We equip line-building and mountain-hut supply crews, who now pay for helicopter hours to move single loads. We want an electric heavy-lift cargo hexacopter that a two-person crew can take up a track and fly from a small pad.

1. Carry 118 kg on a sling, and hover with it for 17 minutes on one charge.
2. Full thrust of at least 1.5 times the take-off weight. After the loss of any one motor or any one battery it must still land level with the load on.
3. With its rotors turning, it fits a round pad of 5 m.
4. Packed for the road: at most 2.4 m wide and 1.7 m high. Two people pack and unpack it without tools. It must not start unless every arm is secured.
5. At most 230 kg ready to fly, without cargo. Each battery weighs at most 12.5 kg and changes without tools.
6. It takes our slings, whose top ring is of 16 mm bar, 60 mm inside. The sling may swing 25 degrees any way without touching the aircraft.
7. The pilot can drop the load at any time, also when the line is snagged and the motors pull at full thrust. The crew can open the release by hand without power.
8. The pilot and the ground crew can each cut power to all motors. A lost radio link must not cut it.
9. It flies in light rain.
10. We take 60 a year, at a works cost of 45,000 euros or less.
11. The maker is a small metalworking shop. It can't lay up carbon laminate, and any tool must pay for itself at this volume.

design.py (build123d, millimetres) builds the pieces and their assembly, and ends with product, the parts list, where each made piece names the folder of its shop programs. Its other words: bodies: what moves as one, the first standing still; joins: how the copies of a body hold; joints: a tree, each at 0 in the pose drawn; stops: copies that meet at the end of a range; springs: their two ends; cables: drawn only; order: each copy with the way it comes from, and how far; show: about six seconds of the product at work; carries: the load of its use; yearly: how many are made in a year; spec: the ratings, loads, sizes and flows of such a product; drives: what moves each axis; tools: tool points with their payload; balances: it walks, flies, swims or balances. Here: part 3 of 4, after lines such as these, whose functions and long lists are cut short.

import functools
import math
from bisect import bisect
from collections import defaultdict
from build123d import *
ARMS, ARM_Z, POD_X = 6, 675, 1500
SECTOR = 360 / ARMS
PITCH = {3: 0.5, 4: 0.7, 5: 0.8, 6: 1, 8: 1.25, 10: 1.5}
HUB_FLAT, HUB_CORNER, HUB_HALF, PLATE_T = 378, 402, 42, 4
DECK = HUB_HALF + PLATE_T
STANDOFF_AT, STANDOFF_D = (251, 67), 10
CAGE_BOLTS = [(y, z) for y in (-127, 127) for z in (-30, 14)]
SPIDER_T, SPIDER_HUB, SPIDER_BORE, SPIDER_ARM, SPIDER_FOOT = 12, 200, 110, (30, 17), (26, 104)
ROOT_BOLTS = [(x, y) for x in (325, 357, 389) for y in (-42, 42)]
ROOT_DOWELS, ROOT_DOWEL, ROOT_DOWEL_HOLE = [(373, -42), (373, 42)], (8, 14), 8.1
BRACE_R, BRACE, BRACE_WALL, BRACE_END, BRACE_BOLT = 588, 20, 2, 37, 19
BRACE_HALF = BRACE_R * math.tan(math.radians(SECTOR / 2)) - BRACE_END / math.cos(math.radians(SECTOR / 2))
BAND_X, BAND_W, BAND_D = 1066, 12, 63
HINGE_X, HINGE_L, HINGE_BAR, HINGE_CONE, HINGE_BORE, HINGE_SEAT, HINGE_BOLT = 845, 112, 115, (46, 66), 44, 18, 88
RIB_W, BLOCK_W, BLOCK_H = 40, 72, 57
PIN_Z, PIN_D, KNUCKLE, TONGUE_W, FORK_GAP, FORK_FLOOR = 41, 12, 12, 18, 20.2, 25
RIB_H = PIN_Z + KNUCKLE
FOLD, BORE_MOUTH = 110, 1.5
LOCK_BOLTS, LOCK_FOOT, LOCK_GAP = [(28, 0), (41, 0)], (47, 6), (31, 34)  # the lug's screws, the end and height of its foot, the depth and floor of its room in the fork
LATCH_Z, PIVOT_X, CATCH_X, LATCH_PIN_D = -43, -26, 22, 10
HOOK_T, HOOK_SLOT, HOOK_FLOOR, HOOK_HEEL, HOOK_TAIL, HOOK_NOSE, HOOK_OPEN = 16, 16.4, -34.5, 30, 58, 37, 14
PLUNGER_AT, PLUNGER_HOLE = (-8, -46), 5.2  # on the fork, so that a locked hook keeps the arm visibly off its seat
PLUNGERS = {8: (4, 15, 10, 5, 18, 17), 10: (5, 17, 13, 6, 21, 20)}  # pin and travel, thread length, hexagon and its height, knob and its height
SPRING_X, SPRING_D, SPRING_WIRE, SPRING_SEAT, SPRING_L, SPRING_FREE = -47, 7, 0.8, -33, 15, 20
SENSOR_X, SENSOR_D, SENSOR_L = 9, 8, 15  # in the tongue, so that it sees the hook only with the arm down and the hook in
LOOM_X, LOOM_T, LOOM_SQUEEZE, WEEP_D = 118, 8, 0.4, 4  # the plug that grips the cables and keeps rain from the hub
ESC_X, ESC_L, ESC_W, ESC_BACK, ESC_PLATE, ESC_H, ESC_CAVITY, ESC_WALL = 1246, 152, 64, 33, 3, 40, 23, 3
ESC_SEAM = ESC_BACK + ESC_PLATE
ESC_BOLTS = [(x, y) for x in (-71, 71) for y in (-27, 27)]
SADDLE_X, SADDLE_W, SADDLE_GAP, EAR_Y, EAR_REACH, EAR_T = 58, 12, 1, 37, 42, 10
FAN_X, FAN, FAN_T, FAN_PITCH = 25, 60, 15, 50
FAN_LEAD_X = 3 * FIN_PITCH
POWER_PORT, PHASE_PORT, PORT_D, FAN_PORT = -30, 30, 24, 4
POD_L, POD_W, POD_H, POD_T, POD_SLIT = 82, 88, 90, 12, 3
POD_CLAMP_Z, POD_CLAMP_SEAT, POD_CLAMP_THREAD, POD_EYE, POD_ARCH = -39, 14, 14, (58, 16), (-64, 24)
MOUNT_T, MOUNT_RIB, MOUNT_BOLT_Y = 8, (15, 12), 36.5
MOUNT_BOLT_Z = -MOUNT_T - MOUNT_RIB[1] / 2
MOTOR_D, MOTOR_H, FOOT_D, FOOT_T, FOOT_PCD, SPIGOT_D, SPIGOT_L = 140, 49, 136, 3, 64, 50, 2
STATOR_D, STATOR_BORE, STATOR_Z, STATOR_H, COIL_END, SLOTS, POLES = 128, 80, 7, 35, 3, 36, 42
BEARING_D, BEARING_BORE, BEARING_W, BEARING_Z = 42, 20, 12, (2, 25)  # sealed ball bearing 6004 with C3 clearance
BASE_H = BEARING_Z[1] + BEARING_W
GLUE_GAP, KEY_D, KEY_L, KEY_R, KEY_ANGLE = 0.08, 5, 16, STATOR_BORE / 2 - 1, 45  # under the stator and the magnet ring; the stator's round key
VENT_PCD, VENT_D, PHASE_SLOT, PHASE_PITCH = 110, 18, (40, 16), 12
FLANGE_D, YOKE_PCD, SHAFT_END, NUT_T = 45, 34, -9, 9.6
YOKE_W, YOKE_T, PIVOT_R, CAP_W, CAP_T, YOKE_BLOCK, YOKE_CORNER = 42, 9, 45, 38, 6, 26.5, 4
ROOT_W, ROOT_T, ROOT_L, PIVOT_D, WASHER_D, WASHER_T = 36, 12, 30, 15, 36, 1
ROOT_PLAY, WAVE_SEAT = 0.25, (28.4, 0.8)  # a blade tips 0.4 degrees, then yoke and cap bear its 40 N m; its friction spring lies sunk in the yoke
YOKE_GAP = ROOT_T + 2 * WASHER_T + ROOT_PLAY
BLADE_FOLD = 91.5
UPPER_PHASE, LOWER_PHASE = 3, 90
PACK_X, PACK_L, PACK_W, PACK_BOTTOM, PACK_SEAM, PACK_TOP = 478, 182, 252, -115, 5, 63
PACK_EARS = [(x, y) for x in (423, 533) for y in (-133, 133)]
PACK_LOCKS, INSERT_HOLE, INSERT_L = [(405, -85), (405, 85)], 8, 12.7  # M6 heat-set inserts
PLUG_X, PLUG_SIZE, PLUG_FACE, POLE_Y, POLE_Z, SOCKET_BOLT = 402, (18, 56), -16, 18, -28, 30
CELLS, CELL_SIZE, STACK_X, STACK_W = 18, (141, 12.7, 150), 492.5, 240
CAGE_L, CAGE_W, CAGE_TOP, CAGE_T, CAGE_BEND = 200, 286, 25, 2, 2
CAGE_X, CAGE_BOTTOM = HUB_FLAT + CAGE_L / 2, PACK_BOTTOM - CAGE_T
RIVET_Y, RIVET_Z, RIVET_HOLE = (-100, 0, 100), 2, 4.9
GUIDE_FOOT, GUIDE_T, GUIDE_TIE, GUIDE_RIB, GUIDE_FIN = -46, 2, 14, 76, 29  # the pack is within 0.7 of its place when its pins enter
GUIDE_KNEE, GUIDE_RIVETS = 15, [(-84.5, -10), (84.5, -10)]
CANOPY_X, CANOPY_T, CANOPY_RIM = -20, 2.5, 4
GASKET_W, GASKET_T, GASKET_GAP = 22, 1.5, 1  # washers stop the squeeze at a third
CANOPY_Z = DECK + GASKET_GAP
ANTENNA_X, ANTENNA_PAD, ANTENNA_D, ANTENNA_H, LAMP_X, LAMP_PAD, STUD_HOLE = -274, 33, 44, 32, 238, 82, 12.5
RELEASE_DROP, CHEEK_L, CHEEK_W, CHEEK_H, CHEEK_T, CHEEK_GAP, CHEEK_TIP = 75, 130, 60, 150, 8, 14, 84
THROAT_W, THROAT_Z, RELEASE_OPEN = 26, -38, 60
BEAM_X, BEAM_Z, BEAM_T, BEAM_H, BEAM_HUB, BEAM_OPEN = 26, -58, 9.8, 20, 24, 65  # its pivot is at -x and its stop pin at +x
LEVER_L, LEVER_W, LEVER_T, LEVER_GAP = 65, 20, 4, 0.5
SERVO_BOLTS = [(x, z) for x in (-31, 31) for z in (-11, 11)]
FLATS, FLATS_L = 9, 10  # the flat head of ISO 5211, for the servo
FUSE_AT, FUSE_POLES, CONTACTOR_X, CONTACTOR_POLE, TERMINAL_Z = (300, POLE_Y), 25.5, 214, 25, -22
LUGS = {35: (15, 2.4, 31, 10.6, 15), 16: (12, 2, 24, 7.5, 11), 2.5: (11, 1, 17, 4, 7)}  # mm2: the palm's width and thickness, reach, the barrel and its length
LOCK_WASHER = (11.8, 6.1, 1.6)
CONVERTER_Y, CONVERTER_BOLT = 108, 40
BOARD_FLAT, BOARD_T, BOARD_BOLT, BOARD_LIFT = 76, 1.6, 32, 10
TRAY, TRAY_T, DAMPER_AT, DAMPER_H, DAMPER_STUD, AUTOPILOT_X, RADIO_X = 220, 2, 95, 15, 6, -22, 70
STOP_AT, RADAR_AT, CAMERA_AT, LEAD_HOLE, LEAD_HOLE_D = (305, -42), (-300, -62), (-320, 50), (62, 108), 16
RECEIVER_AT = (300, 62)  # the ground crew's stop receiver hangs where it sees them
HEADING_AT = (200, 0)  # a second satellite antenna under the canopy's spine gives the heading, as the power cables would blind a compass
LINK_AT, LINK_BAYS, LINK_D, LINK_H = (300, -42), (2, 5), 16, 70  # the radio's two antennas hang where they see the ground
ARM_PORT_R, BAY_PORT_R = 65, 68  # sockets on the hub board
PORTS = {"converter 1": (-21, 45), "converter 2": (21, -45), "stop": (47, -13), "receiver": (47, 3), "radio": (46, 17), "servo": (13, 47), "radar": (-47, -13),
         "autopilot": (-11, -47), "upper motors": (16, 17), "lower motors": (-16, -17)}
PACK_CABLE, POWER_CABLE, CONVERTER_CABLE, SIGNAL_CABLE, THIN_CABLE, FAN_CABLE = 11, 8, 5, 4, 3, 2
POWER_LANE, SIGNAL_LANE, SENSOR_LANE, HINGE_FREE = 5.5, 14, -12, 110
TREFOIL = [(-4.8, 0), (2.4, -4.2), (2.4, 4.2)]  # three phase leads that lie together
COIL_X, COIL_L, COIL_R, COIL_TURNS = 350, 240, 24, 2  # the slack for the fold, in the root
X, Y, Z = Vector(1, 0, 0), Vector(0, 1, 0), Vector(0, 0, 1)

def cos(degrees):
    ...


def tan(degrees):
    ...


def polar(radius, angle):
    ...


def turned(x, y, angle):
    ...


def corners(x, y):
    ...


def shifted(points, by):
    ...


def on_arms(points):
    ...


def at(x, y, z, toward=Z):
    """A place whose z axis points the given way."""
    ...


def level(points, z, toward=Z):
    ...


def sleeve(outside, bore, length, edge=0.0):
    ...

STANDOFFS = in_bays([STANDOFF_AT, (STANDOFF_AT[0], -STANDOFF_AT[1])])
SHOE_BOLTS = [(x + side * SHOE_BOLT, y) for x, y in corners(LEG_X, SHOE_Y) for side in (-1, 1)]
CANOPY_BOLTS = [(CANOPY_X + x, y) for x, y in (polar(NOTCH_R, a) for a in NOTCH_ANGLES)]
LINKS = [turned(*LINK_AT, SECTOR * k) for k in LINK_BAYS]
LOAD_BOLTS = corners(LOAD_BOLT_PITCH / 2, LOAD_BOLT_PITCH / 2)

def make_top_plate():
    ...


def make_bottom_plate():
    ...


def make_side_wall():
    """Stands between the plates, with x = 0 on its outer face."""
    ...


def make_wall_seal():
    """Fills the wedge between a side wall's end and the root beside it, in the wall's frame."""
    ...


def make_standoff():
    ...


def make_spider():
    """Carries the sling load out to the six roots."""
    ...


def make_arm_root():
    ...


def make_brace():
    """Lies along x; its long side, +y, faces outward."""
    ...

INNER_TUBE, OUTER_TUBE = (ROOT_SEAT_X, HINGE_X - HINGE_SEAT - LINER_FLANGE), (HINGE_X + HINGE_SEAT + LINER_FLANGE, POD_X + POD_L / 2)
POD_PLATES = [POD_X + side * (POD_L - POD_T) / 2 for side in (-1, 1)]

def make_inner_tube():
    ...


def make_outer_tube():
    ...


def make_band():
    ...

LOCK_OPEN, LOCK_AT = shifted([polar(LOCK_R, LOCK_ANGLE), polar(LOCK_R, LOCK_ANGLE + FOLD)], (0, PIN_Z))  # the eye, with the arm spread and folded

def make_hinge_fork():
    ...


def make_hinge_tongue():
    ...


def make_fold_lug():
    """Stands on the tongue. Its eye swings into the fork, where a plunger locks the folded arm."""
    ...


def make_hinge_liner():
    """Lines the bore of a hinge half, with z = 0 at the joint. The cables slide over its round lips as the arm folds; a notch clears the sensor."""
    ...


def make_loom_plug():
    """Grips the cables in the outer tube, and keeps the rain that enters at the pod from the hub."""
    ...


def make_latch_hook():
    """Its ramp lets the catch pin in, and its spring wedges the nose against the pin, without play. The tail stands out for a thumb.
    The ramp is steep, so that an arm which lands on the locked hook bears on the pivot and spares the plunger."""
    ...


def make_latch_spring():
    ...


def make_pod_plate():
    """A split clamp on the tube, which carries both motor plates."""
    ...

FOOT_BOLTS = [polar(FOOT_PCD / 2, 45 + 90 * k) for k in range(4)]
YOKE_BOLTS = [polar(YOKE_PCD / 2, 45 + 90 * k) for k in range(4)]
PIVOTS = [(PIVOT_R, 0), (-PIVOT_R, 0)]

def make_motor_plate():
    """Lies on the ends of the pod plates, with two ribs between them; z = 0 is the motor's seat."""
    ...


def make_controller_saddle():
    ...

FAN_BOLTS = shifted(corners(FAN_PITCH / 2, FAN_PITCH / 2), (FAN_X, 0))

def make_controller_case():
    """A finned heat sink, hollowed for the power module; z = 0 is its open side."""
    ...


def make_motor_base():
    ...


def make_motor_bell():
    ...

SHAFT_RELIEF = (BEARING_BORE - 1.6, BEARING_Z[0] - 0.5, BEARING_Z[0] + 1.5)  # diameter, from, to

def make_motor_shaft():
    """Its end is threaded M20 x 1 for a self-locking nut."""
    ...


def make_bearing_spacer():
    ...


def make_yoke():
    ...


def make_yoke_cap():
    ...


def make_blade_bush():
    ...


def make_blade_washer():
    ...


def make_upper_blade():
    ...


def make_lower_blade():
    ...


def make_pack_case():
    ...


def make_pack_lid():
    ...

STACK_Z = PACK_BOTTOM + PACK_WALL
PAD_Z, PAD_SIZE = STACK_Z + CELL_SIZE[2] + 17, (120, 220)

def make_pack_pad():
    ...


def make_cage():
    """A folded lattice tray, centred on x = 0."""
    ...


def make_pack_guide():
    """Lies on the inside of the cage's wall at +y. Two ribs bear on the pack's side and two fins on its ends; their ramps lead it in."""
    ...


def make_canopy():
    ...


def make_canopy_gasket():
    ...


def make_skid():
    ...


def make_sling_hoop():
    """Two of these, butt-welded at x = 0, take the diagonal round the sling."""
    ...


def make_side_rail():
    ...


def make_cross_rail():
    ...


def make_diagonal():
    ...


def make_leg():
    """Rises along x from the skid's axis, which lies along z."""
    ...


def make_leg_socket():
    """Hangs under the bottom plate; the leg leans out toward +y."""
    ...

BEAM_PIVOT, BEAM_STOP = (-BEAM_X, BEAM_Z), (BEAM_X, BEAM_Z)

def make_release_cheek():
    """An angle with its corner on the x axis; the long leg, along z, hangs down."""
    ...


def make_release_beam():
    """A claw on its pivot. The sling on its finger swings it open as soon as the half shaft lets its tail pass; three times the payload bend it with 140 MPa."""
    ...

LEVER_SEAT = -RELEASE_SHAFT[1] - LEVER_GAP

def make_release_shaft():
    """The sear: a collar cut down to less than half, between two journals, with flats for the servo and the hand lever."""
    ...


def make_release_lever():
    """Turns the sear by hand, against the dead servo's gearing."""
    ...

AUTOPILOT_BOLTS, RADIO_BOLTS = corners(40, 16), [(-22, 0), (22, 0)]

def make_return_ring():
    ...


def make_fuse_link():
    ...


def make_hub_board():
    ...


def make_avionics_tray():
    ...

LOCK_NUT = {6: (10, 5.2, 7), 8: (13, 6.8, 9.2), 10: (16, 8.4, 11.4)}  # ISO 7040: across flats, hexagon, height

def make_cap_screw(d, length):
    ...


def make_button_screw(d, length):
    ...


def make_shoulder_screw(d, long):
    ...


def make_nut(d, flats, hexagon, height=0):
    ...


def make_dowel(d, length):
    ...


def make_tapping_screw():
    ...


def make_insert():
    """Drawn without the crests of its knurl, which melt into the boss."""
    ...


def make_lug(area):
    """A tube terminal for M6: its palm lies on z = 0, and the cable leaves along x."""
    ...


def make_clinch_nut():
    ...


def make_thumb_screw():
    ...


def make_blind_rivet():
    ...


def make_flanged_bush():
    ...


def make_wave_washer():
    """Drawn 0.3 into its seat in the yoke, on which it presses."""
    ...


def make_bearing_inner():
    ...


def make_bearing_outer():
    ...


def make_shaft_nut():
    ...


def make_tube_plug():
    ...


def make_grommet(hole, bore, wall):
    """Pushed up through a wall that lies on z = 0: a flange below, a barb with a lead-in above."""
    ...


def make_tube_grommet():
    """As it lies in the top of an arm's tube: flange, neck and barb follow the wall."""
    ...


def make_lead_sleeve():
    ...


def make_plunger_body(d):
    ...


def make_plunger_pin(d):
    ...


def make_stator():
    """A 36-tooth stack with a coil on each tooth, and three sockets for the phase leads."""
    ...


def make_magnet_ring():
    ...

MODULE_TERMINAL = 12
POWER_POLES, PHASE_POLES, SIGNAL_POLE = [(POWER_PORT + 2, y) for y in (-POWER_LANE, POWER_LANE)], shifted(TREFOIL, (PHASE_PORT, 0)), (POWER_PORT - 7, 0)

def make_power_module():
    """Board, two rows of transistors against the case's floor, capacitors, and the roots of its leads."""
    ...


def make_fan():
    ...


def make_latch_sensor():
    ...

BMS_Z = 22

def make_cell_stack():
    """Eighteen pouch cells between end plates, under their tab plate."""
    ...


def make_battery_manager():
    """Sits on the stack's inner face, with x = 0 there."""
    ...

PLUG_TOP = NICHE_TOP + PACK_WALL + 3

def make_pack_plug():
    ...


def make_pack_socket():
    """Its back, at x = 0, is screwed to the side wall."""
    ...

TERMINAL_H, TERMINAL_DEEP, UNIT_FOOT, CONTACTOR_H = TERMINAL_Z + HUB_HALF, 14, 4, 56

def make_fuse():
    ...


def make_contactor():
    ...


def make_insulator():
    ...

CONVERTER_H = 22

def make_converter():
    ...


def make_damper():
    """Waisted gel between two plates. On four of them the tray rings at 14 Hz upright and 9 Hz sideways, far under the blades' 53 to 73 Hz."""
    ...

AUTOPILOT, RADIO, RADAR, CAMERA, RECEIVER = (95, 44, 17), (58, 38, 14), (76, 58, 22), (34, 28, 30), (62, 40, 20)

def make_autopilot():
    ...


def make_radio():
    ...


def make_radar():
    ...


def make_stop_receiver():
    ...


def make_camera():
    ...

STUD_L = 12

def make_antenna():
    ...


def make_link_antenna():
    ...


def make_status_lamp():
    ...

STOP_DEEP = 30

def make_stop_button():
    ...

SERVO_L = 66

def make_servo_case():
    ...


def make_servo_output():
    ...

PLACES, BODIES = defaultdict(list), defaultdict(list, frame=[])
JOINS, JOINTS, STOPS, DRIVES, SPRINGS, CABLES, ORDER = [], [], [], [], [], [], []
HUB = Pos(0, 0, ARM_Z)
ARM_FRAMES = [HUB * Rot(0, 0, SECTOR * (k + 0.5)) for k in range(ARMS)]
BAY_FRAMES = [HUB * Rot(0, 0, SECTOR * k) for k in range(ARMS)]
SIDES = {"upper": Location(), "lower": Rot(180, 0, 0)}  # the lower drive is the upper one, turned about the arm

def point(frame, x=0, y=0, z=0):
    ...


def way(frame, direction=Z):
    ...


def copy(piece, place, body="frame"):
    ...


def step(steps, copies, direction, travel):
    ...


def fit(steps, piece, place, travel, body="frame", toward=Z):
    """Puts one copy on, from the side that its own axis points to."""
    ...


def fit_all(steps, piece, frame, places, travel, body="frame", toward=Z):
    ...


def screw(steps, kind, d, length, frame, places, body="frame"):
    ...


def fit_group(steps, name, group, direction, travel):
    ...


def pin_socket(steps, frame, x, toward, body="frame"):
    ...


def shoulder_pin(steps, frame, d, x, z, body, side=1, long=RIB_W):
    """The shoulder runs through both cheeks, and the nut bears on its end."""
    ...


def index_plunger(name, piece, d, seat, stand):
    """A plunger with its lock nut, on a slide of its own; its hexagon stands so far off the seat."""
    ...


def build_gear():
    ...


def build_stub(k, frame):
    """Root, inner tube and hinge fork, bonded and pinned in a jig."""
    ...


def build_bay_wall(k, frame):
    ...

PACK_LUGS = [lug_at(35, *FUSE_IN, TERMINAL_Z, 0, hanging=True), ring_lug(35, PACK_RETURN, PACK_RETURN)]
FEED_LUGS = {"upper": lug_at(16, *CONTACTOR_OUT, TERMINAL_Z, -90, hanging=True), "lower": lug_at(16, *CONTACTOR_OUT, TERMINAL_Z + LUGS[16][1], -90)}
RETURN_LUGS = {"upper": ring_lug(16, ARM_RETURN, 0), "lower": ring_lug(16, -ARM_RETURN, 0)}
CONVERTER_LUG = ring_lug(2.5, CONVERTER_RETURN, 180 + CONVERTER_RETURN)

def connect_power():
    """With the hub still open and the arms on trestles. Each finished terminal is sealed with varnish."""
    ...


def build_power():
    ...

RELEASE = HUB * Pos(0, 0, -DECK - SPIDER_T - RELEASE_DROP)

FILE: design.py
def build_release():
    fit(ORDER, "Spider", HUB * Pos(0, 0, -DECK - SPIDER_T), 20, toward=-Z)
    screw(ORDER, "Button", 6, 25, HUB, level(on_arms(ROOT_BOLTS[:2]), -DECK - SPIDER_T, -Z))
    release, axle, long = [], RELEASE * Rot(-90, 0, 0), CHEEK_GAP + 2 * CHEEK_T
    sear = axle * Rot(0, 0, -90 - RELEASE_OPEN - math.degrees(math.atan2(BEAM_Z, -BEAM_X)))  # opened, its flat faces the beam's pivot
    shaft = fit(release, "Release shaft", sear, 0, "sear")
    beam = fit(release, "Release beam", RELEASE, 20, "release beam", -X)
    for turn in (0, 180):
        cheek, side = [], RELEASE * Rot(0, 0, turn)
        fit(release, "Washer M10", RELEASE * at(-BEAM_X, cos(turn) * BEAM_T / 2, BEAM_Z, cos(turn) * Y), 10)
        angle = fit(cheek, "Release cheek", side * Pos(0, CHEEK_GAP / 2, RELEASE_DROP) * Rot(0, 180, 0), 0)
        JOINS.append([fit(cheek, "Flanged bush", side * at(0, CHEEK_GAP / 2, 0, -Y), 10), angle, "press"])
        fit_group(release, f"cheek {turn}", cheek, way(side, Y), 12 + FLATS_L)
    _, stop = (shoulder_pin(release, RELEASE, LATCH_PIN_D, x, z, "frame", -1, long) for x, z in (BEAM_PIVOT, BEAM_STOP))
    fit(release, "Release lever", sear * Pos(0, 0, LEVER_SEAT - LEVER_T), 10, "sear", -Z)
    fit(release, "Washer M6", sear * at(0, 0, LEVER_SEAT - LEVER_T, -Z), 10, "sear")
    screw(release, "Button", 6, 10, sear, [at(0, 0, LEVER_SEAT - LEVER_T - 1.6, -Z)], "sear")
    fit_group(ORDER, "release", release, [0, 0, -1], 20)
    screw(ORDER, "Cap", 10, 20, RELEASE, level(LOAD_BOLTS, RELEASE_DROP - CHEEK_T, -Z))
    face = Pos(0, 0, long / 2)
    servo = [copy("Servo case", axle * face), copy("Servo output", sear * face, "sear")]
    step(ORDER, servo, way(axle), FLATS_L + 2)
    screw(ORDER, "Cap", 4, 12, axle * face, level(SERVO_BOLTS, UNIT_FOOT))
    JOINTS.extend([
        {"name": "release", "type": "hinge", "on": "frame", "moves": "sear", "at": point(RELEASE), "axis": [0, 1, 0], "range": [0, RELEASE_OPEN]},
        {"name": "beam", "type": "hinge", "on": "frame", "moves": "release beam", "at": point(RELEASE, -BEAM_X, 0, BEAM_Z), "axis": [0, 1, 0], "range": [0, BEAM_OPEN],
         "holds_by": [shaft, beam], "after": {"release": RELEASE_OPEN}}])
    STOPS.extend({"joint": "beam", "at": end, "between": [beam, stop]} for end in (0, BEAM_OPEN))
    # The tail presses with 0.48 of the load: dry, the sear drags with 2.6 N m under the payload, and 9 N m on a line snagged at full thrust
    DRIVES.append({"joint": "release", "by": servo, "rated": 20, "peak": 28, "speed": 80, "brake": False})


def build_cage(frame):
    middle = frame * Pos(CAGE_X, 0, 0)
    fit(ORDER, "Cage", middle, 45, toward=X)
    screw(ORDER, "Button", 5, 10, frame, [at(HUB_FLAT + CAGE_T, y, z, X) for y, z in CAGE_BOLTS])
    for side in (middle, middle * Rot(0, 0, 180)):
        fit(ORDER, "Pack guide", side, CAGE_TOP - GUIDE_FOOT + 5)
        fit_all(ORDER, "Blind rivet", side, [at(x, CAGE_W / 2 - CAGE_T - GUIDE_T, z, -Y) for x, z in GUIDE_RIVETS], 2 * GUIDE_FIN)
    fit(ORDER, "Brace", frame * Pos(BRACE_R, 0, 0) * Rot(0, 0, -90), 50)
    screw(ORDER, "Cap", 6, 12, frame, level([(BRACE_R, side * (BRACE_HALF - BRACE_BOLT)) for side in (-1, 1)], BRACE_WALL - BRACE / 2))
    fit_all(ORDER, "Blind rivet", frame, [at(HUB_FLAT + CAGE_L - CAGE_T, y, RIVET_Z, -X) for y in RIVET_Y], 12)


def controller_frame(side):
    return side * Pos(ESC_X, 0, 0) * Rot(-90, 0, 0)


def build_controller(steps, name, frame, arm):
    unit, seam = [], frame * Pos(0, 0, ESC_SEAM)
    case = fit(unit, "Controller case", seam, 0, arm)
    JOINS.append([fit(unit, "Lead sleeve", seam * Pos(FAN_LEAD_X, 0, ESC_CAVITY), 30, arm, -Z), case, "press"])
    JOINS.append([fit(unit, "Power module", seam, 30, arm, -Z), case, "glue"])  # on thermal adhesive
    saddle = fit(unit, "Controller saddle", frame, 10, arm, -Z)
    fit_all(unit, "Port grommet", frame, level([(POWER_PORT, 0), (PHASE_PORT, 0)], ESC_BACK), 45, arm, -Z)
    screw(unit, "Button", 3, 10, frame, level(ESC_BOLTS, ESC_BACK, -Z), arm)
    fit(unit, "Fan", seam * Pos(FAN_X, 0, ESC_H), 10, arm)
    screw(unit, "Button", 4, 25, seam, level(FAN_BOLTS, ESC_H + FAN_T), arm)
    fit_group(steps, f"{name} controller", unit, way(frame), 40)
    return saddle


def build_motor(steps, name, foot, rotor, arm):
    motor = []
    base = fit(motor, "Motor base", foot, 0, arm)
    inners = []
    for z, toward in zip(BEARING_Z, (-Z, Z)):
        rings = [copy("Bearing outer ring", foot * Pos(0, 0, z), arm), copy("Bearing inner ring", foot * Pos(0, 0, z), name)]
        step(motor, rings, way(foot, toward), 20)
        JOINS.append([rings[0], base, "glue"])  # retaining compound, which sets with the shaft in place
        inners.append(rings[1])
        if toward == -Z:
            fit(motor, "Bearing spacer", foot * Pos(0, 0, z + BEARING_W), 30, name)
    stator = fit(motor, "Stator", foot, 40, arm)
    key = fit(motor, f"Dowel {KEY_D}x{KEY_L}", foot * Pos(*polar(KEY_R, KEY_ANGLE), BASE_H - KEY_L), KEY_L + 8, arm)
    can = []  # trued and balanced as one; its shaft is in the upper bearing before the magnets reach the stator
    shaft = fit(can, "Motor shaft", rotor, 0, name)
    bell = fit(can, "Motor bell", rotor, 15, name)
    magnets = fit(can, "Magnet ring", rotor, 10, name, -Z)
    fit_group(motor, f"{name} can", can, way(foot), 55)
    fit(motor, "Shaft nut", rotor * at(0, 0, BEARING_Z[0], -Z), 10, name)
    JOINS.extend([[stator, base, "glue"], [key, stator, "glue"], [magnets, bell, "glue"], *([ring, shaft, "press"] for ring in (bell, *inners))])
    fit(motor, "Motor plate", foot, 10, arm, -Z)
    screw(motor, "Cap", 6, 20, foot, level(FOOT_BOLTS, -MOUNT_T, -Z), arm)
    fit_group(steps, f"{name} motor", motor, way(foot), 25)
    for side in (-1, 1):
        screw(steps, "Button", 5, 20, foot, [at(side * POD_L / 2, y, MOUNT_BOLT_Z, side * X) for y in (-MOUNT_BOLT_Y, MOUNT_BOLT_Y)], arm)
    JOINTS.append({"name": name, "type": "hinge", "on": arm, "moves": name, "at": point(foot), "axis": way(foot, -Z)})
    DRIVES.append({"joint": name, "by": [stator, magnets], "rated": 24, "peak": 38, "speed": 2200 * 6, "brake": False})


def build_rotor(name, rotor, hand):
    head = []
    yoke = fit(head, "Yoke", rotor * Pos(0, 0, MOTOR_H), 0, name)
    for letter, turn in (("a", 0), ("b", 180)):
        wing, pivot = f"{name} blade {letter}", rotor * Rot(0, 0, turn) * Pos(PIVOT_R, 0, MOTOR_H + YOKE_T)
        fit(head, "Blade bush", pivot * Pos(0, 0, -WAVE_SEAT[1]), 20, name)
        fit(head, "Wave washer", pivot * Pos(0, 0, -WAVE_SEAT[1] - 0.3), 20, name)
        washer = fit(head, "Blade washer", pivot * Pos(0, 0, ROOT_PLAY), 20, name)
        leaf = copy(f"{hand.capitalize()} blade", pivot * Pos(0, 0, (YOKE_GAP + ROOT_PLAY) / 2) * SIDES[hand], wing)
        step(head, [leaf], way(rotor), 20)
        fit(head, "Blade washer", pivot * Pos(0, 0, YOKE_GAP - WASHER_T), 5, name)
        JOINTS.append({"name": wing, "type": "hinge", "on": name, "moves": wing, "at": point(pivot), "axis": way(pivot), "range": [-BLADE_FOLD, BLADE_FOLD], "holds_by": [washer, leaf]})
        STOPS.extend({"joint": wing, "at": end, "between": [leaf, yoke]} for end in (-BLADE_FOLD, BLADE_FOLD))
    top = MOTOR_H + YOKE_T + YOKE_GAP
    fit(head, "Yoke cap", rotor * Pos(0, 0, top), 10, name)
    screw(head, "Button", 8, 30, rotor, level(PIVOTS, top + CAP_T), name)
    fit_group(ORDER, f"{name} head", head, way(rotor), 15)
    screw(ORDER, "Cap", 5, 40, rotor, level(YOKE_BOLTS, top + CAP_T), name)


def motor_frames(frame, hand):
    foot = frame * SIDES[hand] * Pos(POD_X, 0, POD_H)
    return foot, foot * Rot(0, 0, UPPER_PHASE if hand == "upper" else -LOWER_PHASE)

def build_arm(k, frame):
    steps, arm, hinge = [], f"arm {k}", frame * Pos(HINGE_X, 0, 0)
    tongue = fit(steps, "Hinge tongue", hinge, 0, arm)
    for side in (-1, 1):
        JOINS.append([fit(steps, "Flanged bush", hinge * at(0, side * TONGUE_W / 2, PIN_Z, side * Y), 25, arm), tongue, "press"])
    liner = fit(steps, "Hinge liner", hinge * at(0, 0, 0, X), HINGE_L + 2, arm)
    JOINS.append([fit(steps, "Latch sensor", hinge * Pos(SENSOR_X, 0, HOOK_FLOOR), 35, arm, -Z), tongue, "glue"])  # screwed in to its switching gap, and locked there with thread locker
    fit(steps, "Fold lug", hinge, 10, arm)
    screw(steps, "Button", 5, 16, hinge, level(LOCK_BOLTS, RIB_H + LOCK_FOOT[1]), arm)
    pipe = []
    outer = fit(pipe, "Outer tube", frame, 0, arm)
    JOINS.append([fit(pipe, "Loom plug", hinge * at(LOOM_X, 0, 0, X), LOOM_X, arm, -Z), outer, "press"])
    fit_group(steps, f"tube {k}", pipe, way(frame, X), 100)
    pin_socket(steps, hinge, HINGE_BOLT, Y, arm)
    catch = shoulder_pin(steps, hinge, LATCH_PIN_D, CATCH_X, LATCH_Z, arm, -1)
    band = fit(steps, "Band", frame * at(BAND_X - BAND_W / 2, 0, 0, X), OUTER_TUBE[1] - BAND_X + BAND_W, arm)
    JOINS.extend([[outer, tongue, "glue"], [liner, tongue, "glue"], [band, outer, "glue"]])
    for x in POD_PLATES:
        plate = fit(steps, "Pod plate", frame * Pos(x, 0, 0), POD_L + 5, arm, X)
        JOINS.extend([[plate, outer, "clamp"], [fit(steps, "Dowel 5x16", frame * at(x, POD_W / 2 - 16, 0, Y), 20, arm), plate, "press"]])
        screw(steps, "Cap", 5, 25, frame, [at(x, POD_CLAMP_SEAT, POD_CLAMP_Z, Y)], arm)
    for hand, side in SIDES.items():
        fit(steps, "Tube grommet", frame * side * Pos(POD_X, 0, 0), 12, arm)
        build_motor(steps, f"{hand} rotor {k}", *motor_frames(frame, hand), arm)
        JOINS.append([build_controller(steps, f"{hand} {k}", controller_frame(frame * side), arm), outer, "clamp"])
    for side in SIDES.values():
        screw(steps, "Cap", 4, 20, controller_frame(frame * side), level([(-SADDLE_X, EAR_Y), (SADDLE_X, EAR_Y)], SADDLE_GAP + EAR_T), arm)
    fit_group(ORDER, arm, steps, way(frame, X), 30)
    shoulder_pin(ORDER, hinge, PIN_D, 0, PIN_Z, "frame")

    fold, latch, safety, lock, fork = f"fold {k}", f"latch {k}", f"plunger {k}", f"fold lock {k}", f"Hinge fork-{k}"
    spring = fit(ORDER, "Latch spring", hinge * at(SPRING_X, 0, SPRING_SEAT, -Z), 25)
    hook = fit(ORDER, "Latch hook", hinge, 25, latch, -Z)
    shoulder_pin(ORDER, hinge, LATCH_PIN_D, PIVOT_X, LATCH_Z, "frame")
    index_plunger(safety, "Plunger", 8, hinge * at(PLUNGER_AT[0], RIB_W / 2, PLUNGER_AT[1], Y), 4)
    index_plunger(lock, "Fold plunger", 10, hinge * at(LOCK_AT[0], RIB_W / 2, LOCK_AT[1], Y), PLUNGERS[10][1] - (RIB_W - FORK_GAP) / 2)
    JOINTS.extend([
        {"name": fold, "type": "hinge", "on": "frame", "moves": arm, "at": point(hinge, 0, 0, PIN_Z), "axis": way(frame, -Y), "range": [0, FOLD], "holds_by": [hook, catch],
         "after": {safety: PLUNGERS[8][0], lock: PLUNGERS[10][0], latch: HOOK_OPEN, f"upper rotor {k}": 90 + UPPER_PHASE}},
        {"name": latch, "type": "hinge", "on": "frame", "moves": latch, "at": point(hinge, PIVOT_X, 0, LATCH_Z), "axis": way(frame, Y), "range": [0, HOOK_OPEN], "after": {safety: PLUNGERS[8][0]}}])
    STOPS.extend([*({"joint": fold, "at": end, "between": [tongue, fork]} for end in (0, FOLD)),
                  {"joint": latch, "at": 0, "between": [hook, catch]}, {"joint": latch, "at": HOOK_OPEN, "between": [hook, fork]}])
    SPRINGS.append({"copy": spring, "from": ["frame", point(hinge, SPRING_X, 0, SPRING_SEAT)], "to": [latch, point(hinge, SPRING_X, 0, SPRING_SEAT - SPRING_L)]})


TRAY_TOP = DECK + DAMPER_H + TRAY_T


def close_hub():
    """For service the top plate lifts off again, and the dowels put it back in its place."""
    lid = []
    fit(lid, "Top plate", HUB * Pos(0, 0, HUB_HALF), 0)
    fit(lid, "Antenna", HUB * Pos(*HEADING_AT, DECK), STUD_L + 2)
    fit(lid, "Thin nut M12x1", HUB * at(*HEADING_AT, HUB_HALF, -Z), STUD_L)
    fit_group(ORDER, "top plate", lid, [0, 0, 1], 20)
    screw(ORDER, "Button", 5, 12, HUB, level(STANDOFFS, DECK))
    screw(ORDER, "Button", 6, 16, HUB, level(on_arms(ROOT_BOLTS), DECK))


def build_deck():
    deck, tray, canopy = HUB * Pos(0, 0, DECK), [], []
    fit_all(ORDER, "Damper", deck, level(corners(DAMPER_AT, DAMPER_AT), 0), 12)
    fit(tray, "Avionics tray", deck * Pos(0, 0, DAMPER_H), 0)
    for unit, x, bolts in (("Autopilot", AUTOPILOT_X, AUTOPILOT_BOLTS), ("Radio", RADIO_X, RADIO_BOLTS)):
        fit(tray, unit, HUB * Pos(x, 0, TRAY_TOP), 10)
        screw(tray, "Button", 3, 6, deck, level(shifted(bolts, (x, 0)), DAMPER_H, -Z))
    fit_group(ORDER, "tray", tray, [0, 0, 1], 10)
    screw(ORDER, "Button", 4, 6, HUB, level(corners(DAMPER_AT, DAMPER_AT), TRAY_TOP))
    JOINS.append([fit(ORDER, "Canopy gasket", deck, 50), "Top plate-1", "glue"])  # self-adhesive
    fit_all(ORDER, "Washer M5", deck, level(CANOPY_BOLTS, 0), 10)
    seat = HUB * Pos(0, 0, CANOPY_Z)
    fit(canopy, "Canopy", seat, 0)
    for unit, x, z in (("Antenna", ANTENNA_X, ANTENNA_PAD), ("Status lamp", LAMP_X, LAMP_PAD)):
        fit(canopy, unit, seat * Pos(x, 0, z), STUD_L + 2)
        fit(canopy, "Thin nut M12x1", seat * at(x, 0, z - CANOPY_T, -Z), STUD_L)
    fit_group(ORDER, "canopy", canopy, [0, 0, 1], 60)
    screw(ORDER, "Button", 4, 8, seat, level(CANOPY_BOLTS, CANOPY_T))


def build_pack(k, frame):
    pack = []
    case = fit(pack, "Pack case", frame, 0)
    JOINS.extend([insert, case, "press"] for insert in fit_all(pack, "Insert M6", frame, level(PACK_LOCKS, PACK_BOTTOM, -Z), 15))  # melted in hot
    JOINS.append([fit(pack, "Pack plug", frame * Pos(PLUG_X, 0, 0), 45), case, "glue"])  # potted
    stack = fit(pack, "Cell stack", frame * Pos(STACK_X, 0, STACK_Z), 125)
    JOINS.append([stack, case, "glue"])
    JOINS.append([fit(pack, "Battery manager", frame * Pos(STACK_X - CELL_SIZE[0] / 2, 0, BMS_Z - 8), 10, toward=-X), stack, "solder"])
    JOINS.append([fit(pack, "Pack pad", frame * Pos(STACK_X, 0, PAD_Z), 10), stack, "glue"])
    fit(pack, "Pack lid", frame, 60)
    fit_all(pack, "Tapping screw 3.5x13", frame, level(PACK_EARS, PACK_SEAM - 4, -Z), 14)
    fit_group(ORDER, f"pack {k}", pack, [0, 0, 1], 170)
    fit_all(ORDER, "Thumb screw", frame, level(PACK_LOCKS, CAGE_BOTTOM, -Z), 14)


fit(ORDER, "Bottom plate", HUB * Pos(0, 0, -DECK), 0)
JOINS.extend([nut, "Bottom plate-1", "press"] for nut in fit_all(ORDER, "Clinch nut M6", HUB, level(SHOE_BOLTS, -HUB_HALF), 10))
for number, (arm_frame, bay_frame) in enumerate(zip(ARM_FRAMES, BAY_FRAMES), 1):
    build_stub(number, arm_frame)
    build_bay_wall(number, bay_frame)
for number, bay_frame in enumerate(BAY_FRAMES, 1):
    for half_turn in (0, 180):  # pushed in from outside, and bedded in silicone
        JOINS.append([fit(ORDER, "Wall seal", bay_frame * Pos(HUB_FLAT, 0, 0) * Rot(half_turn, 0, 0), 10, toward=X), f"Side wall-{number}", "glue"])
build_power()
fit_all(ORDER, "Standoff", HUB, level(STANDOFFS, 0), 10)
screw(ORDER, "Button", 5, 12, HUB, level(STANDOFFS, -DECK, -Z))
build_release()
build_gear()
for number, arm_frame in enumerate(ARM_FRAMES, 1):
    build_arm(number, arm_frame)
connect_power()
close_hub()
for bay_frame in BAY_FRAMES:
    build_cage(bay_frame)
build_deck()
for number, (arm_frame, bay_frame) in enumerate(zip(ARM_FRAMES, BAY_FRAMES), 1):
    for storey in SIDES:
        build_rotor(f"{storey} rotor {number}", motor_frames(arm_frame, storey)[1], storey)
    build_pack(number, bay_frame)


# Cables

RED, SHEATH, BRAID = "red silicone", "black silicone", "black braid"  # through root and hinge each cable but the red feeds wears a braided sleeve
BOARD_TOP, HUB_LANE = BOARD_LIFT + BOARD_T - HUB_HALF, 14


def via(frame, *stations, body="frame"):
    """Stations are x, y, z and the way that the cable runs there."""
    return [[body, point(frame, x, y, z), way(frame, toward)] for x, y, z, toward in stations]


def bent(d, *points):
    """Stations along straight runs between the points, joined by bends of three diameters' radius."""
    points = [Vector(spot) for spot in points]
    ways = [(b - a).normalized() for a, b in zip(points, points[1:])]
    stations = [(points[0], ways[0])]
    for corner, before, after in zip(points[1:], ways, ways[1:]):
        reach = 3 * d * tan(before.get_angle(after) / 2)
        stations += [(corner - before * reach, before), (corner + after * reach, after)]
    stations.append((points[-1], ways[-1]))
    return [(*spot, toward) for k, (spot, toward) in enumerate(stations) if k == 0 or (spot - stations[k - 1][0]).length > 1]


def lay(d, finish, *runs):
    CABLES.append({"d": d, "finish": finish, "through": [station for run in runs for station in run]})


def lead(d, finish, frame, *points, body="frame"):
    lay(d, finish, via(frame, *bent(d, *points), body=body))


def from_board(x, y, z):
    return [(x, y, BOARD_TOP), (x, y, z)]


def from_lug(lug, area, straight):
    _, _, reach, barrel, _ = LUGS[area]
    return [point(lug, reach + out, 0, barrel / 2) for out in (0, straight)]


def to_hinge(frame, y, z):
    """Loose turns in the root, from a lane and back to it, then on to the fork. They hold 150 of slack; the fold draws 102 at most."""
    def spot(u):
        swell = min(1, 4 * u, 4 - 4 * u)
        swell *= swell * (3 - 2 * swell)
        radius, angle = math.hypot(y, z), math.degrees(math.atan2(z, y))
        return Vector(COIL_X + COIL_L * u, *polar(radius + (COIL_R - radius) * swell, angle + 360 * COIL_TURNS * u * u * (3 - 2 * u)))

    return via(frame, *[(*spot(k / 16), spot(k / 16 + 0.001) - spot(k / 16 - 0.001)) for k in range(1, 16)], (COIL_X + COIL_L, y, z, X), (HINGE_X - HINGE_FREE, y, z, X))


def down_the_arm(d, finish, frame, side, arm, start, y, pole):
    """From the hub along a lane, round the coil, through the liners and the plug, and out through the port into a power module."""
    drive, x, z = frame * side, ESC_X + pole[0], -pole[1]
    lay(d, finish, via(frame, *bent(d, *start, point(side, COIL_X, y, z))), to_hinge(drive, y, z),
        via(drive, *bent(d, (HINGE_X + HINGE_FREE, y, z), (x, y, z), (x, ESC_SEAM + MODULE_TERMINAL, z)), body=arm))


def wire_arm(k, frame):
    arm, lane = f"arm {k}", POWER_LANE
    near, far = SECTOR / 2, SECTOR / 2 + 180  # the bays that feed the upper and the lower motor
    spiral = [(*polar(r, far + angle), 35) for r, angle in ((205, -32), (180, -72), (154, -112), (130, -152))]
    feeds = {"upper": [*from_lug(Rot(0, 0, near) * FEED_LUGS["upper"], 16, 22), (273, lane, lane)],
             "lower": [*from_lug(Rot(0, 0, far) * FEED_LUGS["lower"], 16, 20), *spiral, (160, -lane, 12), (240, -lane, -lane)]}
    returns = {"upper": [(260, lane, -lane)], "lower": [(270, -16, lane), (310, -lane, lane)]}
    for (hand, side), sign in zip(SIDES.items(), (1, -1)):
        drive, y = frame * side, sign * SIGNAL_LANE
        down_the_arm(POWER_CABLE, RED, frame, side, arm, feeds[hand], lane, POWER_POLES[0])
        down_the_arm(POWER_CABLE, BRAID, frame, side, arm, from_lug(RETURN_LUGS[hand], 16, 24) + returns[hand], lane, POWER_POLES[1])
        down_the_arm(SIGNAL_CABLE, BRAID, frame, side, arm, [*from_board(ARM_PORT_R, sign * 6, 0), (200, y, 0), (240, y, 20), (305, y, 20), (340, y, 0)], SIGNAL_LANE, SIGNAL_POLE)
        for (dx, dy), socket in zip(TREFOIL, (1, 0, -1)):
            start, off, end = ESC_X + PHASE_PORT + dx, 9.4 + dx, (POD_X + socket * PHASE_PITCH, VENT_PCD / 2)
            twist = [(ESC_X + 80 + 65 * n, *turned(off, -dy, 45 * n)) for n in range(3)]
            high, over = off + 6 * POWER_CABLE, 6 * (socket == 0)  # the middle lead passes over its neighbour
            lead(POWER_CABLE, SHEATH, drive, (start, ESC_SEAM + MODULE_TERMINAL, -dy), (start, off, -dy), *twist, (POD_X - dx, dy, off), (POD_X - dx, dy, high + over), (*end, high), (*end, POD_H), body=arm)
        lead(FAN_CABLE, SHEATH, controller_frame(drive), (FAN_LEAD_X, 0, ESC_SEAM + ESC_CAVITY - 4), (FAN_LEAD_X, 0, ESC_SEAM + ESC_H), body=arm)
        # Shock cords from two standoffs, lashed to the cables beyond the coil, draw the slack back with 30 N as the arm spreads
        post = turned(STANDOFF_AT[0], sign * STANDOFF_AT[1], -sign * SECTOR / 2)
        lead(THIN_CABLE, "black rubber", frame, (post[0] + 3.8, post[1] + sign * 3.3, 0), (325, -sign * 1.5, 0), (COIL_X + COIL_L + 20, -sign * 1.5, 0))
    sensor = HINGE_X + SENSOR_X
    lay(THIN_CABLE, BRAID, via(frame, *bent(THIN_CABLE, *from_board(ARM_PORT_R, 0, SENSOR_LANE), (190, 0, SENSOR_LANE), (215, 0, -16), (320, 0, -16), (340, 0, SENSOR_LANE), (COIL_X, 0, SENSOR_LANE))),
        to_hinge(frame, 0, SENSOR_LANE), via(frame, *bent(THIN_CABLE, (HINGE_X, 0, -10.5), (sensor, 0, -10.5), (sensor, 0, HOOK_FLOOR + SENSOR_L)), body=arm))


def wire_bay(frame):
    lay(PACK_CABLE, RED, via(frame, (HUB_FLAT, POLE_Y, POLE_Z, -X), (*from_lug(PACK_LUGS[0], 35, 0)[0], -X)))
    lead(PACK_CABLE, SHEATH, frame, *from_lug(PACK_LUGS[1], 35, 14), (240, -46, -2), (295, -20, -2), (352, -POLE_Y, POLE_Z), (HUB_FLAT, -POLE_Y, POLE_Z))
    lead(SIGNAL_CABLE, SHEATH, frame, *from_board(BAY_PORT_R, -4, 17), (235, -4, 17), (345, 0, POLE_Z), (HUB_FLAT, 0, POLE_Z))
    lead(SIGNAL_CABLE, SHEATH, frame, *from_board(BAY_PORT_R, 4, 0), (CONTACTOR_X - 21, 4, 0))
    face = STACK_X - CELL_SIZE[0] / 2
    for finish, side in ((RED, 1), (SHEATH, -1)):  # flat straps from the cells' end tabs
        lay(THIN_CABLE, finish, via(frame, (face + 5, side * 108, PAD_Z - 4, -X), (face - 14, side * 96, PAD_Z - 6, -side * Y), (face - 2, side * 84, PAD_Z - 8, X)))
    for d, finish, y in ((PACK_CABLE, RED, POLE_Y), (PACK_CABLE, SHEATH, -POLE_Y), (SIGNAL_CABLE, SHEATH, 0)):
        lead(d, finish, frame, (PLUG_X, y, PLUG_TOP), (PLUG_X, y, BMS_Z))


def wire_hub():
    for number, turn in ((1, 90), (2, 270)):
        frame, bay, lid = HUB * Rot(0, 0, turn), Rot(0, 0, -SECTOR / 2), CONVERTER_H - HUB_HALF
        lead(THIN_CABLE, RED, frame, (CONVERTER_Y + 23, -28, -31), (205, -28, -31), *[point(bay, x, FUSE_AT[1] + 11, -29) for x in (250, FUSE_AT[0] - 32.5)])
        lead(THIN_CABLE, SHEATH, frame, *from_lug(bay * CONVERTER_LUG, 2.5, 4), (CONVERTER_Y + 12, -28, -6), (CONVERTER_Y - 4, -28, -6), (CONVERTER_Y - 4, -28, lid))
        x, y = turned(*PORTS[f"converter {number}"], -turn)
        lead(CONVERTER_CABLE, SHEATH, frame, *from_board(x, y, -1), (CONVERTER_Y - 17, 27, -1), (CONVERTER_Y - 17, 27, lid))
    lead(SIGNAL_CABLE, SHEATH, HUB, *from_board(*PORTS["stop"], HUB_LANE), (200, -45, HUB_LANE), (*STOP_AT, HUB_LANE), (*STOP_AT, STOP_DEEP - DECK))
    lead(SIGNAL_CABLE, SHEATH, HUB, *from_board(*PORTS["radar"], HUB_LANE), (-200, -45, HUB_LANE), (*RADAR_AT, HUB_LANE), (*RADAR_AT, -DECK))
    lead(SIGNAL_CABLE, SHEATH, HUB, *from_board(*PORTS["receiver"], HUB_LANE), (200, 45, HUB_LANE), (*RECEIVER_AT, HUB_LANE), (*RECEIVER_AT, -DECK))
    servo = -DECK - SPIDER_T - RELEASE_DROP
    lead(SIGNAL_CABLE, SHEATH, HUB, *from_board(*PORTS["servo"], 8), (*LEAD_HOLE, 8), (*LEAD_HOLE, servo), (0, LEAD_HOLE[1], servo), (0, CHEEK_GAP / 2 + CHEEK_T + SERVO_L, servo))

    def up_to(x, y, flank):
        """Through the hatch and a window of the tray, into the side of a unit."""
        return [(x, y, TRAY_TOP + 8), (x, math.copysign(flank[1] / 2, y), TRAY_TOP + 8)]

    x, y = PORTS["autopilot"]
    lead(SIGNAL_CABLE, SHEATH, HUB, (x, y, BOARD_TOP), *up_to(x, y, AUTOPILOT))
    for port, x, y in (("upper motors", 10, 42), ("lower motors", -40, -42)):
        lead(SIGNAL_CABLE, SHEATH, HUB, *from_board(*PORTS[port], 0), (x, y, 40), *up_to(x, y, AUTOPILOT))
    lead(SIGNAL_CABLE, SHEATH, HUB, *from_board(*PORTS["radio"], 0), (RADIO_X - 22, 42, 40), *up_to(RADIO_X - 22, 42, RADIO))
    lead(SIGNAL_CABLE, SHEATH, HUB, (*CAMERA_AT, -DECK), (*CAMERA_AT, HUB_LANE), (-200, 45, HUB_LANE), (-60, 20, HUB_LANE), (0, 0, 30), (RADIO_X - 22, -42, 30), *up_to(RADIO_X - 22, -42, RADIO))
    for k, spot, y in zip(LINK_BAYS, LINKS, (48, -48)):
        inward = [(*turned(x, LINK_AT[1], SECTOR * k), z) for x, z in ((200, HUB_LANE), (160, 3), (115, 3), (75, 27))]
        lead(THIN_CABLE, SHEATH, HUB, (*spot, STUD_L - DECK), (*spot, HUB_LANE), *inward, (RADIO_X, y, 27), *up_to(RADIO_X, y, RADIO))
    under, over = HUB_LANE + SIGNAL_CABLE, DECK - SIGNAL_CABLE / 2  # the heading antenna's lead passes under the feeds and over the board's leads
    lead(SIGNAL_CABLE, SHEATH, HUB, (*HEADING_AT, DECK - STUD_L), (*HEADING_AT, under), (110, 12, under), (10, 0, over), (AUTOPILOT_X, 42, over), *up_to(AUTOPILOT_X, 42, AUTOPILOT))
    lay(SIGNAL_CABLE, SHEATH, via(HUB, (ANTENNA_X, 0, CANOPY_Z + ANTENNA_PAD - STUD_L, -Z), (ANTENNA_X + 16, 0, CANOPY_Z + 5, X), (-TRAY / 2 - 10, 0, TRAY_TOP + 8, X), (AUTOPILOT_X - AUTOPILOT[0] / 2, 0, TRAY_TOP + 8, X)))
    lay(SIGNAL_CABLE, SHEATH, via(HUB, (LAMP_X, 0, CANOPY_Z + LAMP_PAD - STUD_L, -Z), (LAMP_X - 19, 0, TRAY_TOP + 34, -X), (30, 0, TRAY_TOP + 34, -X), (13, 0, TRAY_TOP + AUTOPILOT[2], -Z)))


for number, (arm_frame, bay_frame) in enumerate(zip(ARM_FRAMES, BAY_FRAMES), 1):
    wire_arm(number, arm_frame)
    wire_bay(bay_frame)
wire_hub()


def placed(name, piece):
    return [place * piece for place in PLACES[name]]


if __name__ == "__main__":
    assembly = Compound(children=[
        *placed("Bottom plate", make_bottom_plate()),  # Bottom plate
        *placed("Arm root", make_arm_root()),  # Arm root
        *placed("Inner tube", make_inner_tube()),  # Inner tube
        *placed("Hinge fork", make_hinge_fork()),  # Hinge fork
        *placed("Hinge liner", make_hinge_liner()),  # Hinge liner
        *placed("Latch sensor", make_latch_sensor()),  # Latch sensor
        *placed("Side wall", make_side_wall()),  # Side wall
        *placed("Pack socket", make_pack_socket()),  # Pack socket
        *placed("Wall seal", make_wall_seal()),  # Wall seal
        *placed("Insulator", make_insulator()),  # Insulator
        *placed("Return ring", make_return_ring()),  # Return ring
        *placed("Fuse", make_fuse()),  # Fuse
        *placed("Contactor", make_contactor()),  # Contactor
        *placed("Converter", make_converter()),  # Converter
        *placed("Fuse link", make_fuse_link()),  # Fuse link
        *placed("Board spacer", make_nut(3, 5.5, BOARD_LIFT)),  # Board spacer
        *placed("Hub board", make_hub_board()),  # Hub board
        *placed("Terrain radar", make_radar()),  # Terrain radar
        *placed("Camera", make_camera()),  # Camera
        *placed("Stop receiver", make_stop_receiver()),  # Stop receiver
        *placed("Link antenna", make_link_antenna()),  # Link antenna
        *placed("Servo grommet", make_grommet(LEAD_HOLE_D, 8, PLATE_T)),  # Servo grommet
        *placed("Stop button", make_stop_button()),  # Stop button
        *placed("Standoff", make_standoff()),  # Standoff
        *placed("Spider", make_spider()),  # Spider
        *placed("Release beam", make_release_beam()),  # Release beam
        *placed("Release shaft", make_release_shaft()),  # Release shaft
        *placed("Release lever", make_release_lever()),  # Release lever
        *placed("Release cheek", make_release_cheek()),  # Release cheek
        *placed("Flanged bush", make_flanged_bush()),  # Flanged bush
        *placed("Servo case", make_servo_case()),  # Servo case
        *placed("Servo output", make_servo_output()),  # Servo output
        *placed("Sling hoop", make_sling_hoop()),  # Sling hoop
        *placed("Diagonal", make_diagonal()),  # Diagonal
        *placed("Cross rail", make_cross_rail()),  # Cross rail
        *placed("Side rail", make_side_rail()),  # Side rail
        *placed("Leg", make_leg()),  # Leg
        *placed("Skid", make_skid()),  # Skid
        *placed("Tube plug", make_tube_plug()),  # Tube plug
        *placed("Leg socket", make_leg_socket()),  # Leg socket
        *placed("Top plate", make_top_plate()),  # Top plate
        *placed("Cage", make_cage()),  # Cage
        *placed("Pack guide", make_pack_guide()),  # Pack guide
        *placed("Brace", make_brace()),  # Brace
        *placed("Hinge tongue", make_hinge_tongue()),  # Hinge tongue
        *placed("Fold lug", make_fold_lug()),  # Fold lug
        *placed("Outer tube", make_outer_tube()),  # Outer tube
        *placed("Loom plug", make_loom_plug()),  # Loom plug
        *placed("Band", make_band()),  # Band
        *placed("Pod plate", make_pod_plate()),  # Pod plate
        *placed("Tube grommet", make_tube_grommet()),  # Tube grommet
        *placed("Motor base", make_motor_base()),  # Motor base
        *placed("Bearing outer ring", make_bearing_outer()),  # Bearing outer ring
        *placed("Bearing inner ring", make_bearing_inner()),  # Bearing inner ring
        *placed("Bearing spacer", make_bearing_spacer()),  # Bearing spacer
        *placed("Stator", make_stator()),  # Stator
        *placed("Magnet ring", make_magnet_ring()),  # Magnet ring
        *placed("Motor shaft", make_motor_shaft()),  # Motor shaft
        *placed("Motor bell", make_motor_bell()),  # Motor bell
        *placed("Motor plate", make_motor_plate()),  # Motor plate
        *placed("Controller case", make_controller_case()),  # Controller case
        *placed("Lead sleeve", make_lead_sleeve()),  # Lead sleeve
        *placed("Power module", make_power_module()),  # Power module
        *placed("Controller saddle", make_controller_saddle()),  # Controller saddle
        *placed("Port grommet", make_grommet(PORT_D, 21, ESC_PLATE)),  # Port grommet
        *placed("Fan", make_fan()),  # Fan
        *placed("Latch spring", make_latch_spring()),  # Latch spring
        *placed("Latch hook", make_latch_hook()),  # Latch hook
        *placed("Plunger body", make_plunger_body(8)),  # Plunger body
        *placed("Plunger pin", make_plunger_pin(8)),  # Plunger pin
        *placed("Fold plunger body", make_plunger_body(10)),  # Fold plunger body
        *placed("Fold plunger pin", make_plunger_pin(10)),  # Fold plunger pin
        *placed("Damper", make_damper()),  # Damper
        *placed("Avionics tray", make_avionics_tray()),  # Avionics tray
        *placed("Autopilot", make_autopilot()),  # Autopilot
        *placed("Radio", make_radio()),  # Radio
        *placed("Canopy gasket", make_canopy_gasket()),  # Canopy gasket
        *placed("Canopy", make_canopy()),  # Canopy
        *placed("Antenna", make_antenna()),  # Antenna
        *placed("Status lamp", make_status_lamp()),  # Status lamp
        *placed("Yoke", make_yoke()),  # Yoke
        *placed("Blade bush", make_blade_bush()),  # Blade bush
        *placed("Blade washer", make_blade_washer()),  # Blade washer
        *placed("Upper blade", make_upper_blade()),  # Upper blade
        *placed("Wave washer", make_wave_washer()),  # Wave washer
        *placed("Yoke cap", make_yoke_cap()),  # Yoke cap
        *placed("Lower blade", make_lower_blade()),  # Lower blade
        *placed("Pack case", make_pack_case()),  # Pack case
        *placed("Pack plug", make_pack_plug()),  # Pack plug
        *placed("Cell stack", make_cell_stack()),  # Cell stack
        *placed("Battery manager", make_battery_manager()),  # Battery manager
        *placed("Pack pad", make_pack_pad()),  # Pack pad
        *placed("Pack lid", make_pack_lid()),  # Pack lid
        *placed("Blind rivet", make_blind_rivet()),  # Blind rivet
        *placed("Button screw M3x10", make_button_screw(3, 10)),  # Button screw M3x10
        *placed("Button screw M3x6", make_button_screw(3, 6)),  # Button screw M3x6
        *placed("Button screw M3x8", make_button_screw(3, 8)),  # Button screw M3x8
        *placed("Button screw M4x25", make_button_screw(4, 25)),  # Button screw M4x25
        *placed("Button screw M4x6", make_button_screw(4, 6)),  # Button screw M4x6
        *placed("Button screw M4x8", make_button_screw(4, 8)),  # Button screw M4x8
        *placed("Button screw M5x10", make_button_screw(5, 10)),  # Button screw M5x10
        *placed("Button screw M5x12", make_button_screw(5, 12)),  # Button screw M5x12
        *placed("Button screw M5x16", make_button_screw(5, 16)),  # Button screw M5x16
        *placed("Button screw M5x20", make_button_screw(5, 20)),  # Button screw M5x20
        *placed("Button screw M5x6", make_button_screw(5, 6)),  # Button screw M5x6
        *placed("Button screw M6x10", make_button_screw(6, 10)),  # Button screw M6x10
        *placed("Button screw M6x16", make_button_screw(6, 16)),  # Button screw M6x16
        *placed("Button screw M6x25", make_button_screw(6, 25)),  # Button screw M6x25
        *placed("Button screw M8x30", make_button_screw(8, 30)),  # Button screw M8x30
        *placed("Cable lug 16", make_lug(16)),  # Cable lug 16
        *placed("Cable lug 2.5", make_lug(2.5)),  # Cable lug 2.5
        *placed("Cable lug 35", make_lug(35)),  # Cable lug 35
        *placed("Cap screw M10x20", make_cap_screw(10, 20)),  # Cap screw M10x20
        *placed("Cap screw M4x10", make_cap_screw(4, 10)),  # Cap screw M4x10
        *placed("Cap screw M4x12", make_cap_screw(4, 12)),  # Cap screw M4x12
        *placed("Cap screw M4x16", make_cap_screw(4, 16)),  # Cap screw M4x16
        *placed("Cap screw M4x20", make_cap_screw(4, 20)),  # Cap screw M4x20
        *placed("Cap screw M4x8", make_cap_screw(4, 8)),  # Cap screw M4x8
        *placed("Cap screw M5x25", make_cap_screw(5, 25)),  # Cap screw M5x25
        *placed("Cap screw M5x40", make_cap_screw(5, 40)),  # Cap screw M5x40
        *placed("Cap screw M6x12", make_cap_screw(6, 12)),  # Cap screw M6x12
        *placed("Cap screw M6x20", make_cap_screw(6, 20)),  # Cap screw M6x20
        *placed("Cap screw M6x45", make_cap_screw(6, 45)),  # Cap screw M6x45
        *placed("Clinch nut M6", make_clinch_nut()),  # Clinch nut M6
        *placed("Dowel 5x16", make_dowel(5, 16)),  # Dowel 5x16
        *placed("Dowel 8x14", make_dowel(*ROOT_DOWEL)),  # Dowel 8x14
        *placed("Insert M6", make_insert()),  # Insert M6
        *placed("Lock nut M10", make_nut(10, *LOCK_NUT[10])),  # Lock nut M10
        *placed("Lock nut M6", make_nut(6, *LOCK_NUT[6])),  # Lock nut M6
        *placed("Lock nut M8", make_nut(8, *LOCK_NUT[8])),  # Lock nut M8
        *placed("Shaft nut", make_shaft_nut()),  # Shaft nut
        *placed("Shoulder screw 10x30", make_shoulder_screw(10, 30)),  # Shoulder screw 10x30
        *placed("Shoulder screw 10x40", make_shoulder_screw(10, RIB_W)),  # Shoulder screw 10x40
        *placed("Shoulder screw 12x40", make_shoulder_screw(12, RIB_W)),  # Shoulder screw 12x40
        *placed("Spring washer M6", sleeve(*LOCK_WASHER)),  # Spring washer M6
        *placed("Stop button nut", make_nut(16, 19, 2.5)),  # Stop button nut
        *placed("Tapping screw 3.5x13", make_tapping_screw()),  # Tapping screw 3.5x13
        *placed("Thin nut M10x1", make_nut(10, 16, 5)),  # Thin nut M10x1
        *placed("Thin nut M12x1", make_nut(12, 18, 6)),  # Thin nut M12x1
        *placed("Thin nut M8x1", make_nut(8, 13, 4)),  # Thin nut M8x1
        *placed("Thumb screw", make_thumb_screw()),  # Thumb screw
        *placed("Washer M10", sleeve(20, 10.5, 2)),  # Washer M10
        *placed("Washer M5", sleeve(10, 5.3, GASKET_GAP)),  # Washer M5
        *placed("Washer M6", sleeve(12, 6.4, 1.6)),  # Washer M6
    ])


def made(name, material, finish, **more):
    return {name: {"folder": name.lower().replace(" ", "_"), "material": material, "finish": finish, **more}}


def unit(name, sold_as, material, finish, grams, threads=(), **more):
    return {name: {"bought": sold_as, "material": material, "finish": finish, "grams": grams, **({"threads": list(threads)} if threads else {}), **more}}

def thread(male, d, start, end, pitch=None):
    return {"male": male, "d": d, "pitch": pitch or PITCH[d], "from": list(start), "to": list(end)}


def tapped(d, points, start, end):
    return [thread(False, d, (x, y, start), (x, y, end)) for x, y in points]


STANDARDS = {"Cap screw ": "ISO4762 ", "Button screw ": "ISO7380 ", "Lock nut ": "ISO7040 ", "Thin nut ": "ISO4035 ", "Dowel ": "ISO2338 ", "Washer ": "ISO7089 ", "Clinch nut ": "CLINCH ", "Tapping screw ": "TAPPING "}
DECK_SCREWS = ("Button screw M5x12", "Button screw M6x16")
ALLOY, STRUCTURAL, STEEL = "aluminium 7075-T6", "aluminium 6061-T6", "alloy steel 42CrMo4"
CARBON, BLACK, GRAPHITE, POWDER, DECK_GREY, PACK_GREY = "#1d1d1c anodised", "#161616 anodised", "#34322f anodised", "#1a1a1a paint", "#666664 paint", "#8f8f8c plastic"
MOTOR_KIT = f"frameless brushless outrunner motor {STATOR_D} x {STATOR_H}, 36 slots, 42 poles, 40 KV, 67 V, 24 N m, 38 N m peak"
PLUNGER, FOLD_PLUNGER = (f"index plunger M{d}x1, pin {pin}, travel {pin}, {'without' if d == 8 else 'with'} rest position" for d, (pin, *_) in PLUNGERS.items())
PROPELLER = "carbon-epoxy folding propeller blade 55 x 27.5 inch, {}, root 36 x 12, eye 15, to 2400 rpm, in balanced pairs"
SERVO = "sealed geared servo 12 V 48 W, 20 N m, 28 N m peak, back-drivable, hollow output for a flat head 9, CAN"
STOP_BUTTON = "sealed IP67 emergency stop switch, M16 body, 1 NC and 2 NO"
PIECES = {
    **made("Top plate", ALLOY, DECK_GREY), **made("Bottom plate", ALLOY, CARBON), **made("Side wall", STRUCTURAL, BLACK), **made("Standoff", STRUCTURAL, BLACK), **made("Wall seal", "rubber EPDM", "black rubber"),
    **made("Spider", ALLOY, BLACK), **made("Arm root", "aluminium A356", POWDER), **made("Brace", STRUCTURAL, CARBON),
    **made("Inner tube", ALLOY, CARBON), **made("Outer tube", ALLOY, CARBON), **made("Band", STRUCTURAL, "#2aa5dc anodised"),
    **made("Hinge fork", ALLOY, GRAPHITE, threads=[thread(False, d, (x, RIB_W / 2, z), (x, gap / 2, z), 1) for d, (x, z), gap in ((8, PLUNGER_AT, HOOK_SLOT), (10, LOCK_AT, FORK_GAP))]),
    **made("Hinge tongue", ALLOY, GRAPHITE, threads=[thread(False, SENSOR_D, (SENSOR_X, 0, HOOK_FLOOR), (SENSOR_X, 0, -HINGE_BORE / 2), 1)]),
    **made("Fold lug", ALLOY, GRAPHITE), **made("Hinge liner", "PA6", "black plastic"), **made("Loom plug", "rubber EPDM", "black rubber"),
    **made("Latch hook", STEEL, "zinc steel"), **made("Latch spring", "stainless steel 304", "stainless steel"),
    **made("Pod plate", ALLOY, GRAPHITE), **made("Motor plate", ALLOY, GRAPHITE), **made("Controller saddle", STRUCTURAL, GRAPHITE), **made("Controller case", STRUCTURAL, CARBON),
    **made("Motor base", STRUCTURAL, GRAPHITE), **made("Motor bell", STRUCTURAL, GRAPHITE), **made("Bearing spacer", "stainless steel 303", "stainless steel"),
    **made("Motor shaft", STEEL, "zinc steel", threads=[thread(True, BEARING_BORE, (0, 0, SHAFT_END), (0, 0, SHAFT_RELIEF[1]), 1)]),
    **made("Yoke", ALLOY, CARBON), **made("Yoke cap", ALLOY, CARBON), **made("Blade bush", "stainless steel 303", "stainless steel"), **made("Blade washer", "acetal (POM)", "black plastic"),
    **made("Cage", "aluminium 5052-H32", CARBON), **made("Pack guide", "PA6", "black plastic"),
    **made("Pack case", "PC-ABS V0", PACK_GREY), **made("Pack lid", "PC-ABS V0", PACK_GREY), **made("Pack pad", "foam", "black foam"),
    **made("Canopy", "ASA", "#858583 plastic"), **made("Canopy gasket", "foam", "black foam"), **made("Avionics tray", STRUCTURAL, BLACK), **made("Hub board", "FR4", "green"),
    **made("Return ring", "copper", "tin"), **made("Fuse link", "copper", "tin"),
